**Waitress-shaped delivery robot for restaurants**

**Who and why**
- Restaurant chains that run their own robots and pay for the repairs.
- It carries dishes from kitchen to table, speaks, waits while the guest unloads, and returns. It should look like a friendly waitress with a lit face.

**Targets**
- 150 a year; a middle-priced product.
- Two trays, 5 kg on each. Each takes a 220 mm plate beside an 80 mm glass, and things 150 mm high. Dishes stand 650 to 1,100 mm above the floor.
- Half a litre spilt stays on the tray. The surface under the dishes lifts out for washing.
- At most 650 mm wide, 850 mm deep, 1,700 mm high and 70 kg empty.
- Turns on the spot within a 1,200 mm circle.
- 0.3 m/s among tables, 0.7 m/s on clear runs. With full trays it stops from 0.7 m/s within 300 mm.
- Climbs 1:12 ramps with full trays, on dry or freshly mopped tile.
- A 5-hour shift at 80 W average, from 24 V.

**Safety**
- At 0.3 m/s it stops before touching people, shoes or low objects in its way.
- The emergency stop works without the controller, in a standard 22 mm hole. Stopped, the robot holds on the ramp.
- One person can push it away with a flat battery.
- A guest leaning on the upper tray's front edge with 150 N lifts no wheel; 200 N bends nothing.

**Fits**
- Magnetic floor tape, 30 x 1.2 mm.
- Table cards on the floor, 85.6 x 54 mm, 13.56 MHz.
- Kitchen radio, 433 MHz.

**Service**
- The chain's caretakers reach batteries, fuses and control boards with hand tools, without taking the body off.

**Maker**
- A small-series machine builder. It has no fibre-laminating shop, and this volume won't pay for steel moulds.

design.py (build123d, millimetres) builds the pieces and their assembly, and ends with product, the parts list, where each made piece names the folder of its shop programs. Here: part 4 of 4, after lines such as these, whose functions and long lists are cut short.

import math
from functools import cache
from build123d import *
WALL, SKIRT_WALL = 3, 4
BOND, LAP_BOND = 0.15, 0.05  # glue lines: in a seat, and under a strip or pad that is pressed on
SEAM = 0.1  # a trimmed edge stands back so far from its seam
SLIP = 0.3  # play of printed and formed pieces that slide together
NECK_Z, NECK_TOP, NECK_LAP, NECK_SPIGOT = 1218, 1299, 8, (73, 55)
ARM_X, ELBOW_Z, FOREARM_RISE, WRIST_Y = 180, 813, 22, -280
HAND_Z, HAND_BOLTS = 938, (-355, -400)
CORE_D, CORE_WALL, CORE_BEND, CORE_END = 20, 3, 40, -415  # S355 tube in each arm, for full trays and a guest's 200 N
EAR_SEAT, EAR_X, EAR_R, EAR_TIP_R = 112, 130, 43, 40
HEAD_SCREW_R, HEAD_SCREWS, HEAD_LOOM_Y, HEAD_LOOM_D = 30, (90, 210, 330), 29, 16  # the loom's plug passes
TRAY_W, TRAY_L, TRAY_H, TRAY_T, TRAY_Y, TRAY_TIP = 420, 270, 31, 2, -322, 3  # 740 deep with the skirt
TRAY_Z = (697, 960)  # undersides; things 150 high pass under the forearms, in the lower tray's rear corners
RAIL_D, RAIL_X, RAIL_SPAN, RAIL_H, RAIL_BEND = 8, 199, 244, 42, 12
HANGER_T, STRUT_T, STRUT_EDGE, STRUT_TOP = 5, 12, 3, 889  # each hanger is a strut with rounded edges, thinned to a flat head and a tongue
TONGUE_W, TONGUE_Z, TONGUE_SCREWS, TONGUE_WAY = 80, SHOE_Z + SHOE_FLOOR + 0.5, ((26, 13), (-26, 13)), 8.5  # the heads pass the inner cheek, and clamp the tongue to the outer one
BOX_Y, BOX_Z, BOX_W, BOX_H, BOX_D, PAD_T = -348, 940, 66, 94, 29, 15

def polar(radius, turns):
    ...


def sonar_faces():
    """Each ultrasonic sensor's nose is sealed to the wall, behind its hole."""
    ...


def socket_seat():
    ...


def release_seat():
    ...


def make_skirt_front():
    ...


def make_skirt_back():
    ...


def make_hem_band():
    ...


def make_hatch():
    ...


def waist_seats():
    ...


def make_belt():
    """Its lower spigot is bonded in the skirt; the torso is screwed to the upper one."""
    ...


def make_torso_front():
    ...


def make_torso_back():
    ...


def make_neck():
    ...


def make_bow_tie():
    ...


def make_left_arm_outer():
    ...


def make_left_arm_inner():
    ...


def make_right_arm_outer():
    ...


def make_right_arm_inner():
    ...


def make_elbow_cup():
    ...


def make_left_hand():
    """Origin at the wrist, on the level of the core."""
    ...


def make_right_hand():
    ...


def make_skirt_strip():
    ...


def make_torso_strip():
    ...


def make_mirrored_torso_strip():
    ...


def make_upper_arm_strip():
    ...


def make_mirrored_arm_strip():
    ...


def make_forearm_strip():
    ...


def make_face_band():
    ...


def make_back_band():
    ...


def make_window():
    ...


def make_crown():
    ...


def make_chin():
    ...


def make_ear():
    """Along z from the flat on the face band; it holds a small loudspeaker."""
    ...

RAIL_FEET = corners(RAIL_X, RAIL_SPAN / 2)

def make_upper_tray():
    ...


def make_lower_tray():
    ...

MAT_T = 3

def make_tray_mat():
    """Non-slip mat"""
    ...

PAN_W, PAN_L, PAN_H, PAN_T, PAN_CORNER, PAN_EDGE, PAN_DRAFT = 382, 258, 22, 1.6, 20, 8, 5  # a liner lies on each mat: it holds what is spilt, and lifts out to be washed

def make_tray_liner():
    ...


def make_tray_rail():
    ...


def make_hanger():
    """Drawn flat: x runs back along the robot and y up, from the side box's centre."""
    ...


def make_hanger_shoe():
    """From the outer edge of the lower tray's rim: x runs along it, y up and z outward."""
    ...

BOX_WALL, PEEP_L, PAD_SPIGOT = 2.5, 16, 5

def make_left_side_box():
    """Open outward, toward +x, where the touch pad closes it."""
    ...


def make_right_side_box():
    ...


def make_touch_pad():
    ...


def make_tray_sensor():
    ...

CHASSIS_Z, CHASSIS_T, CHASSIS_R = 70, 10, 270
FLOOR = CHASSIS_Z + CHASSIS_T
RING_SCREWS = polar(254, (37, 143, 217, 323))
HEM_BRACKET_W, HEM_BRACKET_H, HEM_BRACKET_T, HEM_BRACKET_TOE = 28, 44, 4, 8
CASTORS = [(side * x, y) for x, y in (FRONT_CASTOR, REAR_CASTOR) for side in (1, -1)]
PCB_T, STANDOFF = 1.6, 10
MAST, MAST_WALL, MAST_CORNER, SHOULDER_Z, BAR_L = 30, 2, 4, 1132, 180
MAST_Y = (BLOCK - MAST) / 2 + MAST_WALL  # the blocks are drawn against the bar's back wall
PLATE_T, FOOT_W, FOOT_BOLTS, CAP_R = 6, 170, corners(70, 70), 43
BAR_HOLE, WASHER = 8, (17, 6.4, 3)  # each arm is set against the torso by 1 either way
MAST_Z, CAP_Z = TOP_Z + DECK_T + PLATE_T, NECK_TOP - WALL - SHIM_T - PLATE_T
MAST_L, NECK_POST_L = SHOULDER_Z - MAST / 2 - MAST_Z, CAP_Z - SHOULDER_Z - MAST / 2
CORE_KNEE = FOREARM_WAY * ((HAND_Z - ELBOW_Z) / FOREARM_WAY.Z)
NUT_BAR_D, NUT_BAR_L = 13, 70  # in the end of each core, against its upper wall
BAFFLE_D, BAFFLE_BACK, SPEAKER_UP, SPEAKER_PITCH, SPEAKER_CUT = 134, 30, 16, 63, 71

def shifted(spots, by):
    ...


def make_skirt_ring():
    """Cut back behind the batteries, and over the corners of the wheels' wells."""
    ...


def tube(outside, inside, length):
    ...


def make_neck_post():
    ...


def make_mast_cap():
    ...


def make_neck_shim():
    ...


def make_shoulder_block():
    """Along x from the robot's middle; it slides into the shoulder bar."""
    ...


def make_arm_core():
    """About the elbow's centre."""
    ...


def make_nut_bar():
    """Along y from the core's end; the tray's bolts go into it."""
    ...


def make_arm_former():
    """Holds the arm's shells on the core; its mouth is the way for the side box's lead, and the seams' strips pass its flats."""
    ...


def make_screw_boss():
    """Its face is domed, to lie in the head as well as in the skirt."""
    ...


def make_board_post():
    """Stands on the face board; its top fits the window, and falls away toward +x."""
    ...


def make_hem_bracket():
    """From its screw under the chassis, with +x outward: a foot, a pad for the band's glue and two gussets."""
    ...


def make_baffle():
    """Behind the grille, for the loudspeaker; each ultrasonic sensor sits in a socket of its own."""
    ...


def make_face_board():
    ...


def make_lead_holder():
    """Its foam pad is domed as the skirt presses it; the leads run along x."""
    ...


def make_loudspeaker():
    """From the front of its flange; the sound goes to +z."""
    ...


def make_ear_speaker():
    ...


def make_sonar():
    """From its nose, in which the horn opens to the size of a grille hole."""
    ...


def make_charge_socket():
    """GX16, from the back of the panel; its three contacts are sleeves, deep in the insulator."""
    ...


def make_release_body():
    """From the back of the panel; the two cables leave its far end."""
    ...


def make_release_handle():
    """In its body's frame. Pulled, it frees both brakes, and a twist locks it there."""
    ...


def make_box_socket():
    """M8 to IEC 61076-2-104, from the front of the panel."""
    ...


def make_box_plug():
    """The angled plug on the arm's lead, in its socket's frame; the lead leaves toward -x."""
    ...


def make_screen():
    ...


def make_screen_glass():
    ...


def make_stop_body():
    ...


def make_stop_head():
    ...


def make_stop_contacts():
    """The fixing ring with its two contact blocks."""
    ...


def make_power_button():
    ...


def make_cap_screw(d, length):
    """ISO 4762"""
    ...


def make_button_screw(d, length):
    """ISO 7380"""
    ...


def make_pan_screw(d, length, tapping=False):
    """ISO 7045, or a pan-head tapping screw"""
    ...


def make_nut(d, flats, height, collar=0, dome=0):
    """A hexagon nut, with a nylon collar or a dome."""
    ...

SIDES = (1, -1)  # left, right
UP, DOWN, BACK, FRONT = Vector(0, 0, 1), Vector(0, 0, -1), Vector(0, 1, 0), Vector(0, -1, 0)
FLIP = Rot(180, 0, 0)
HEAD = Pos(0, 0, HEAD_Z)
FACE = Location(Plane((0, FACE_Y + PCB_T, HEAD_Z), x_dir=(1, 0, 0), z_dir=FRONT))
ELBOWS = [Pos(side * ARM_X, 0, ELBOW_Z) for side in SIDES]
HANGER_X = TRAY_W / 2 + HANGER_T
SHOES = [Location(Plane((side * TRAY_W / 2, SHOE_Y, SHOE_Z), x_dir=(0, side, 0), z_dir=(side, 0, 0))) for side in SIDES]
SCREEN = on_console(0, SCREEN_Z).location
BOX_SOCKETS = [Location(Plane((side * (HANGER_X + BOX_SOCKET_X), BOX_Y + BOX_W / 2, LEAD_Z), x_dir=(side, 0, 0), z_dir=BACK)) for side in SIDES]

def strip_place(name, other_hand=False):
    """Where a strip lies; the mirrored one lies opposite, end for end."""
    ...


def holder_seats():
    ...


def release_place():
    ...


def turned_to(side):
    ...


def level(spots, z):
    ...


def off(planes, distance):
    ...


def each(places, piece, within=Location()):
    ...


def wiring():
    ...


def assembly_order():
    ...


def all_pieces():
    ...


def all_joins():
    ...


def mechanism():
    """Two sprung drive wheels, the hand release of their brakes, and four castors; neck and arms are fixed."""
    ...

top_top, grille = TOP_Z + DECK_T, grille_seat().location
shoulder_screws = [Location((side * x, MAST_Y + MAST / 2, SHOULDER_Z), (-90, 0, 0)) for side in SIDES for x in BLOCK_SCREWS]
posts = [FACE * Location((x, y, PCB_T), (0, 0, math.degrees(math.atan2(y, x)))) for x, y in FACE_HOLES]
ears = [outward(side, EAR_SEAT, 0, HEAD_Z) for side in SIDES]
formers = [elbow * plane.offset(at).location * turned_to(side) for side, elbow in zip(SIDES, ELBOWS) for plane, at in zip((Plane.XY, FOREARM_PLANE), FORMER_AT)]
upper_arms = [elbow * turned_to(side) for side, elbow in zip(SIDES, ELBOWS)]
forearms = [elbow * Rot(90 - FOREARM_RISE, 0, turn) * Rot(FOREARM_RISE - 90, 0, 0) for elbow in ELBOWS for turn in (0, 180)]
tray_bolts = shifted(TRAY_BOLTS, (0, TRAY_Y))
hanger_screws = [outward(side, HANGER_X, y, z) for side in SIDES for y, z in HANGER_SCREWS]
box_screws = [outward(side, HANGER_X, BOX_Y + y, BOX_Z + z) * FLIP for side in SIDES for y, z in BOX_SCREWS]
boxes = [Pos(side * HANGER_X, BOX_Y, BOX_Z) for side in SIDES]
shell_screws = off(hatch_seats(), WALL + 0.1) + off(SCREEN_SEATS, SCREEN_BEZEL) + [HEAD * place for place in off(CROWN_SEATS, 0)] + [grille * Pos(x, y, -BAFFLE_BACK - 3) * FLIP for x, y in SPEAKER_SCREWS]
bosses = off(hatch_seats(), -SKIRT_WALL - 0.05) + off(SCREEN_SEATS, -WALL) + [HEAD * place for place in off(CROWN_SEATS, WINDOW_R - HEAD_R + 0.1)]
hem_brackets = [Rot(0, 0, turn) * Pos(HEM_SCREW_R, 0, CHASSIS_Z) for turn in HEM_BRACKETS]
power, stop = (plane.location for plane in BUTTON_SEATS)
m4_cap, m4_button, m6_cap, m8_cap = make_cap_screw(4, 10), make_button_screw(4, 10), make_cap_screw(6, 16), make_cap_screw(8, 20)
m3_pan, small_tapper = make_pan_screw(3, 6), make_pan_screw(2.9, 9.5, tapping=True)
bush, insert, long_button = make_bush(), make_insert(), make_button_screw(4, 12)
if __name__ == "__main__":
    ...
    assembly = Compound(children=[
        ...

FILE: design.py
        Pos(0, MAST_Y, CAP_Z - NECK_POST_L) * make_neck_post(),  # Neck post-1
        Pos(0, 0, CAP_Z) * make_mast_cap(),  # Mast cap-1
        Pos(0, 0, CAP_Z + PLATE_T) * make_neck_shim(),  # Neck shim-1
        make_skirt_front(),  # Skirt front-1
        make_skirt_back(),  # Skirt back-1
        *each([turned_to(side) for side in SIDES], make_skirt_strip(), strip_place("skirt")),  # Skirt strip
        *each(off(holder_seats(), -LAP_BOND), make_lead_holder()),  # Lead holder
        Pos(0, 0, FLOOR) * make_skirt_ring(),  # Skirt ring-1
        *each(level(RING_SCREWS, CHASSIS_Z), m6_cap, FLIP),  # Skirt screw
        make_hem_band(),  # Hem band-1
        *each(hem_brackets, make_hem_bracket()),  # Hem bracket
        *each(hem_brackets, make_cap_screw(5, 12), Pos(0, 0, -HEM_BRACKET_T) * FLIP),  # Hem screw
        make_hatch(),  # Hatch-1
        *each(bosses, make_screw_boss()),  # Screw boss
        *each(shell_screws, make_pan_screw(3.5, 16, tapping=True)),  # Shell screw
        socket_seat().offset(-SKIRT_WALL - 0.2).location * make_charge_socket(),  # Charging socket-1
        socket_seat().location * make_nut(16, 18, 2),  # Socket nut-1
        release_place() * make_release_body(),  # Release body-1
        release_seat().location * make_nut(10, 14, 4),  # Release nut-1
        release_place() * make_release_handle(),  # Release handle-1
        grille * make_baffle(),  # Baffle-1
        grille * Pos(0, SPEAKER_UP, -BAFFLE_BACK) * make_loudspeaker(),  # Loudspeaker-1
        *each(off(sonar_faces(), 0), make_sonar()),  # Ultrasonic sensor
        make_belt(),  # Belt-1
        *each(off(waist_seats(), -WALL - 1.5), insert),  # Waist insert
        *each(off(waist_seats(), SLIP + SEAM), m4_button),  # Waist screw
        make_torso_front(),  # Torso front-1
        make_torso_back(),  # Torso back-1
        strip_place("torso") * make_torso_strip(),  # Torso strip-1
        strip_place("torso", other_hand=True) * make_mirrored_torso_strip(),  # Mirrored torso strip-1
        SCREEN * make_screen(),  # Screen-1
        SCREEN * make_screen_glass(),  # Screen glass-1
        power * make_power_button(),  # Power button-1
        power * Pos(0, 0, -WALL) * FLIP * make_nut(22, 25, 3),  # Power button nut-1
        stop * make_stop_body(),  # Stop button body-1
        stop * make_stop_head(),  # Stop button head-1
        stop * make_stop_contacts(),  # Stop button contacts-1
        *each([Location((0, 0, SHOULDER_Z), (0, 90 - 90 * side, 0)) for side in SIDES], make_shoulder_block()),  # Shoulder block
        *each(shoulder_screws, tube(*WASHER)),  # Shoulder washer
        *each(shoulder_screws, m6_cap, Pos(0, 0, WASHER[2])),  # Shoulder screw
        *each(ELBOWS, make_arm_core()),  # Arm core
        *each(ELBOWS, make_nut_bar(), Pos(0, CORE_END, CORE_KNEE.Z + (CORE_D - NUT_BAR_D) / 2 - CORE_WALL)),  # Nut bar
        *each(formers, make_arm_former()),  # Arm former
        ELBOWS[0] * make_left_arm_outer(),  # Left arm outer-1
        ELBOWS[0] * make_left_arm_inner(),  # Left arm inner-1
        ELBOWS[1] * make_right_arm_outer(),  # Right arm outer-1
        ELBOWS[1] * make_right_arm_inner(),  # Right arm inner-1
        *each(upper_arms, make_upper_arm_strip(), strip_place("upper arm")),  # Upper arm strip
        *each(upper_arms, make_mirrored_arm_strip(), strip_place("upper arm", other_hand=True)),  # Mirrored arm strip
        *each(forearms, make_forearm_strip(), strip_place("forearm")),  # Forearm strip
        *each(ELBOWS, make_elbow_cup()),  # Elbow cup
        Pos(ARM_X, WRIST_Y, HAND_Z) * make_left_hand(),  # Left hand-1
        Pos(-ARM_X, WRIST_Y, HAND_Z) * make_right_hand(),  # Right hand-1
        make_neck(),  # Neck-1
        make_bow_tie(),  # Bow tie-1
        HEAD * make_chin(),  # Chin-1
        *each(level(polar(HEAD_SCREW_R, HEAD_SCREWS), NECK_TOP + WALL), make_button_screw(5, 16)),  # Head screw
        HEAD * make_face_band(),  # Face band-1
        HEAD * make_back_band(),  # Back band-1
        HEAD * make_window(),  # Window-1
        FACE * make_face_board(),  # Face board-1
        *each(posts, make_board_post()),  # Board post
        *each(posts, small_tapper, Pos(0, 0, -PCB_T) * FLIP),  # Face screw
        *each(ears, make_ear()),  # Ear
        *each(ears, make_ear_speaker(), Pos(0, 0, EAR_X - EAR_SEAT - 4)),  # Ear speaker
        HEAD * make_crown(),  # Crown-1
        Pos(0, TRAY_Y, TRAY_Z[0]) * make_lower_tray(),  # Lower tray-1
        Pos(0, TRAY_Y, TRAY_Z[1]) * make_upper_tray(),  # Upper tray-1
        *each([Pos(0, TRAY_Y, z + TRAY_T) for z in TRAY_Z], make_tray_mat()),  # Tray mat
        *each([Pos(0, TRAY_Y, z + TRAY_T + MAT_T) for z in TRAY_Z], make_tray_liner()),  # Tray liner
        *each([Pos(side * RAIL_X, TRAY_Y, z + TRAY_T) for z in TRAY_Z for side in SIDES], make_tray_rail()),  # Tray rail
        *each([place for z in TRAY_Z for place in level(shifted(RAIL_FEET, (0, TRAY_Y)), z)], m4_button, FLIP),  # Rail screw
        *each(level(tray_bolts, TRAY_Z[1] + TRAY_T), make_button_screw(5, 25)),  # Tray bolt
        *each([Location(Plane((side * (HANGER_X - HANGER_T / 2), BOX_Y, BOX_Z), x_dir=BACK, z_dir=(1, 0, 0))) for side in SIDES], make_hanger()),  # Hanger
        *each(SHOES, make_hanger_shoe()),  # Hanger shoe
        *each([shoe * Pos(x, y) for shoe in SHOES for x, y in TONGUE_SCREWS], long_button, FLIP),  # Shoe screw
        *each(hanger_screws, make_button_screw(5, 12)),  # Hanger screw
        *each(hanger_screws, make_nut(5, 8, 4, dome=6), Pos(0, 0, -HANGER_T - TRAY_T) * FLIP),  # Hanger nut
        boxes[0] * make_left_side_box(),  # Left side box-1
        boxes[1] * make_right_side_box(),  # Right side box-1
        *each(box_screws, insert),  # Box insert
        *each(box_screws, long_button, Pos(0, 0, HANGER_T)),  # Box screw
        *each(BOX_SOCKETS, make_box_socket()),  # Box socket
        *each(BOX_SOCKETS, make_nut(8, 10, 3), Pos(0, 0, -BOX_WALL) * FLIP),  # Box socket nut
        *each(BOX_SOCKETS, make_box_plug()),  # Box plug
        *each([box * turned_to(side) for side, box in zip(SIDES, boxes)], make_touch_pad(), Pos(BOX_D, 0, 0)),  # Touch pad
        *each([box * Pos(0, (PEEP_L - BOX_W) / 2 - 1, 0) * turned_to(side) for side, box in zip(SIDES, boxes)], make_tray_sensor()),  # Tray sensor
    ])

    product = {
        "name": "Restaurant waiter robot",
        "yearly": 150,
        "pieces": all_pieces(),
        "joins": all_joins(),
        **mechanism(),
        "tools": [{"on": f"{name} tray-1", "at": [0, TRAY_Y, z + TRAY_T + MAT_T + PAN_T], "payload_kg": 5} for name, z in zip(("Lower", "Upper"), TRAY_Z)],
        "carries": [{"on": [f"{name} tray-1"], "newtons": 49} for name in ("Lower", "Upper")],
        # Supply rails
        #   24 V battery: two 12 V 22 Ah, each with booted posts, a 15 A fuse at its plus post and plugs; the link socket puts them in series, the pack socket leads to the 10 A breaker, 2.5 mm2
        #   charger: from its socket through the blocking diode to the breaker, so that the contacts are dead without it; the third contact blocks driving
        #   minus: one block, with a lead to the main board, each driver, the charging socket and the frame
        #   24 V logic, 3 A blade fuse on the main board: through the power button; feeds converter, guide sensors, face board, the relay's coil and the brakes
        #   24 V motors, 6.8 A peak: through the relay, 1.5 mm2 to each driver board; the main board charges this rail through 100 ohms before the relay closes, and reads it to find a welded contact
        #   12 V, 3 A: converter, back through the main board to screen and voice module.  5 V, 1 A: regulator on the main board; feeds controller, encoders, reader, radio, pads and obstacle sensors
        # Stop button, without the controller's help: one closed contact feeds the relay's coil; the other holds the brakes off and the bridges awake
        #   the brakes also close when the supply fails or the controller is reset; with 2.7 N m at each wheel they stop the laden robot from 0.73 m/s in 0.22 m (0.26 on wet tile), and hold it on a 1:12 ramp
        # Hand release: the T-handle on the skirt's back frees both brakes without any supply; a switch at each lever then puts its bridge to sleep, so that the robot can be pushed but cannot drive
        # Loads and their cables
        #   each motor (2.3 A rated, limited to 3.4 A), its brake and encoder: its driver board, red and grey leads; the white lead carries PWM, counts, current, fault and the brake's feed; a rise of current or a stall halts the robot on contact
        #   guide sensors, card reader, the four hem sensors, ultrasonic sensors, radio, voice module: a lead each to the main board, where no plug fits another's socket
        #   each hem sensor has an input of its own, and holds it high while the way is clear, so that a broken lead reads as an obstacle
        #   a guide sensor's broken lead reads as no tape, and a tray sensor's as over its range: both halt the robot; the two pads share one pulled-up line, which either draws low
        #   screen, power and stop button, side boxes (pad and infrared sensor), face board: the body loom, by the junction block; loudspeakers: the voice module, those in the ears by loom and face board
        "cables": wiring(),
        "order": assembly_order(),
        "show": [
            {"light": True, "seconds": 0.5},
            {"move": {"roll": 700}, "seconds": 2.5},
            {"move": {"left suspension": 5, "right suspension": 5}, "seconds": 0.5},
            {"move": {"left suspension": 0, "right suspension": 0}, "seconds": 0.5},
            {"move": {f"castor {k} swivel": 180 for k in range(1, len(CASTORS) + 1)}, "seconds": 0.7},
            {"move": {"roll": 0}, "seconds": 2},
        ],
        "spec": {"size": [566, 740, 1531], "grams": 58000, "volts": 24, "watts": 80, "run_hours": 5},
    }
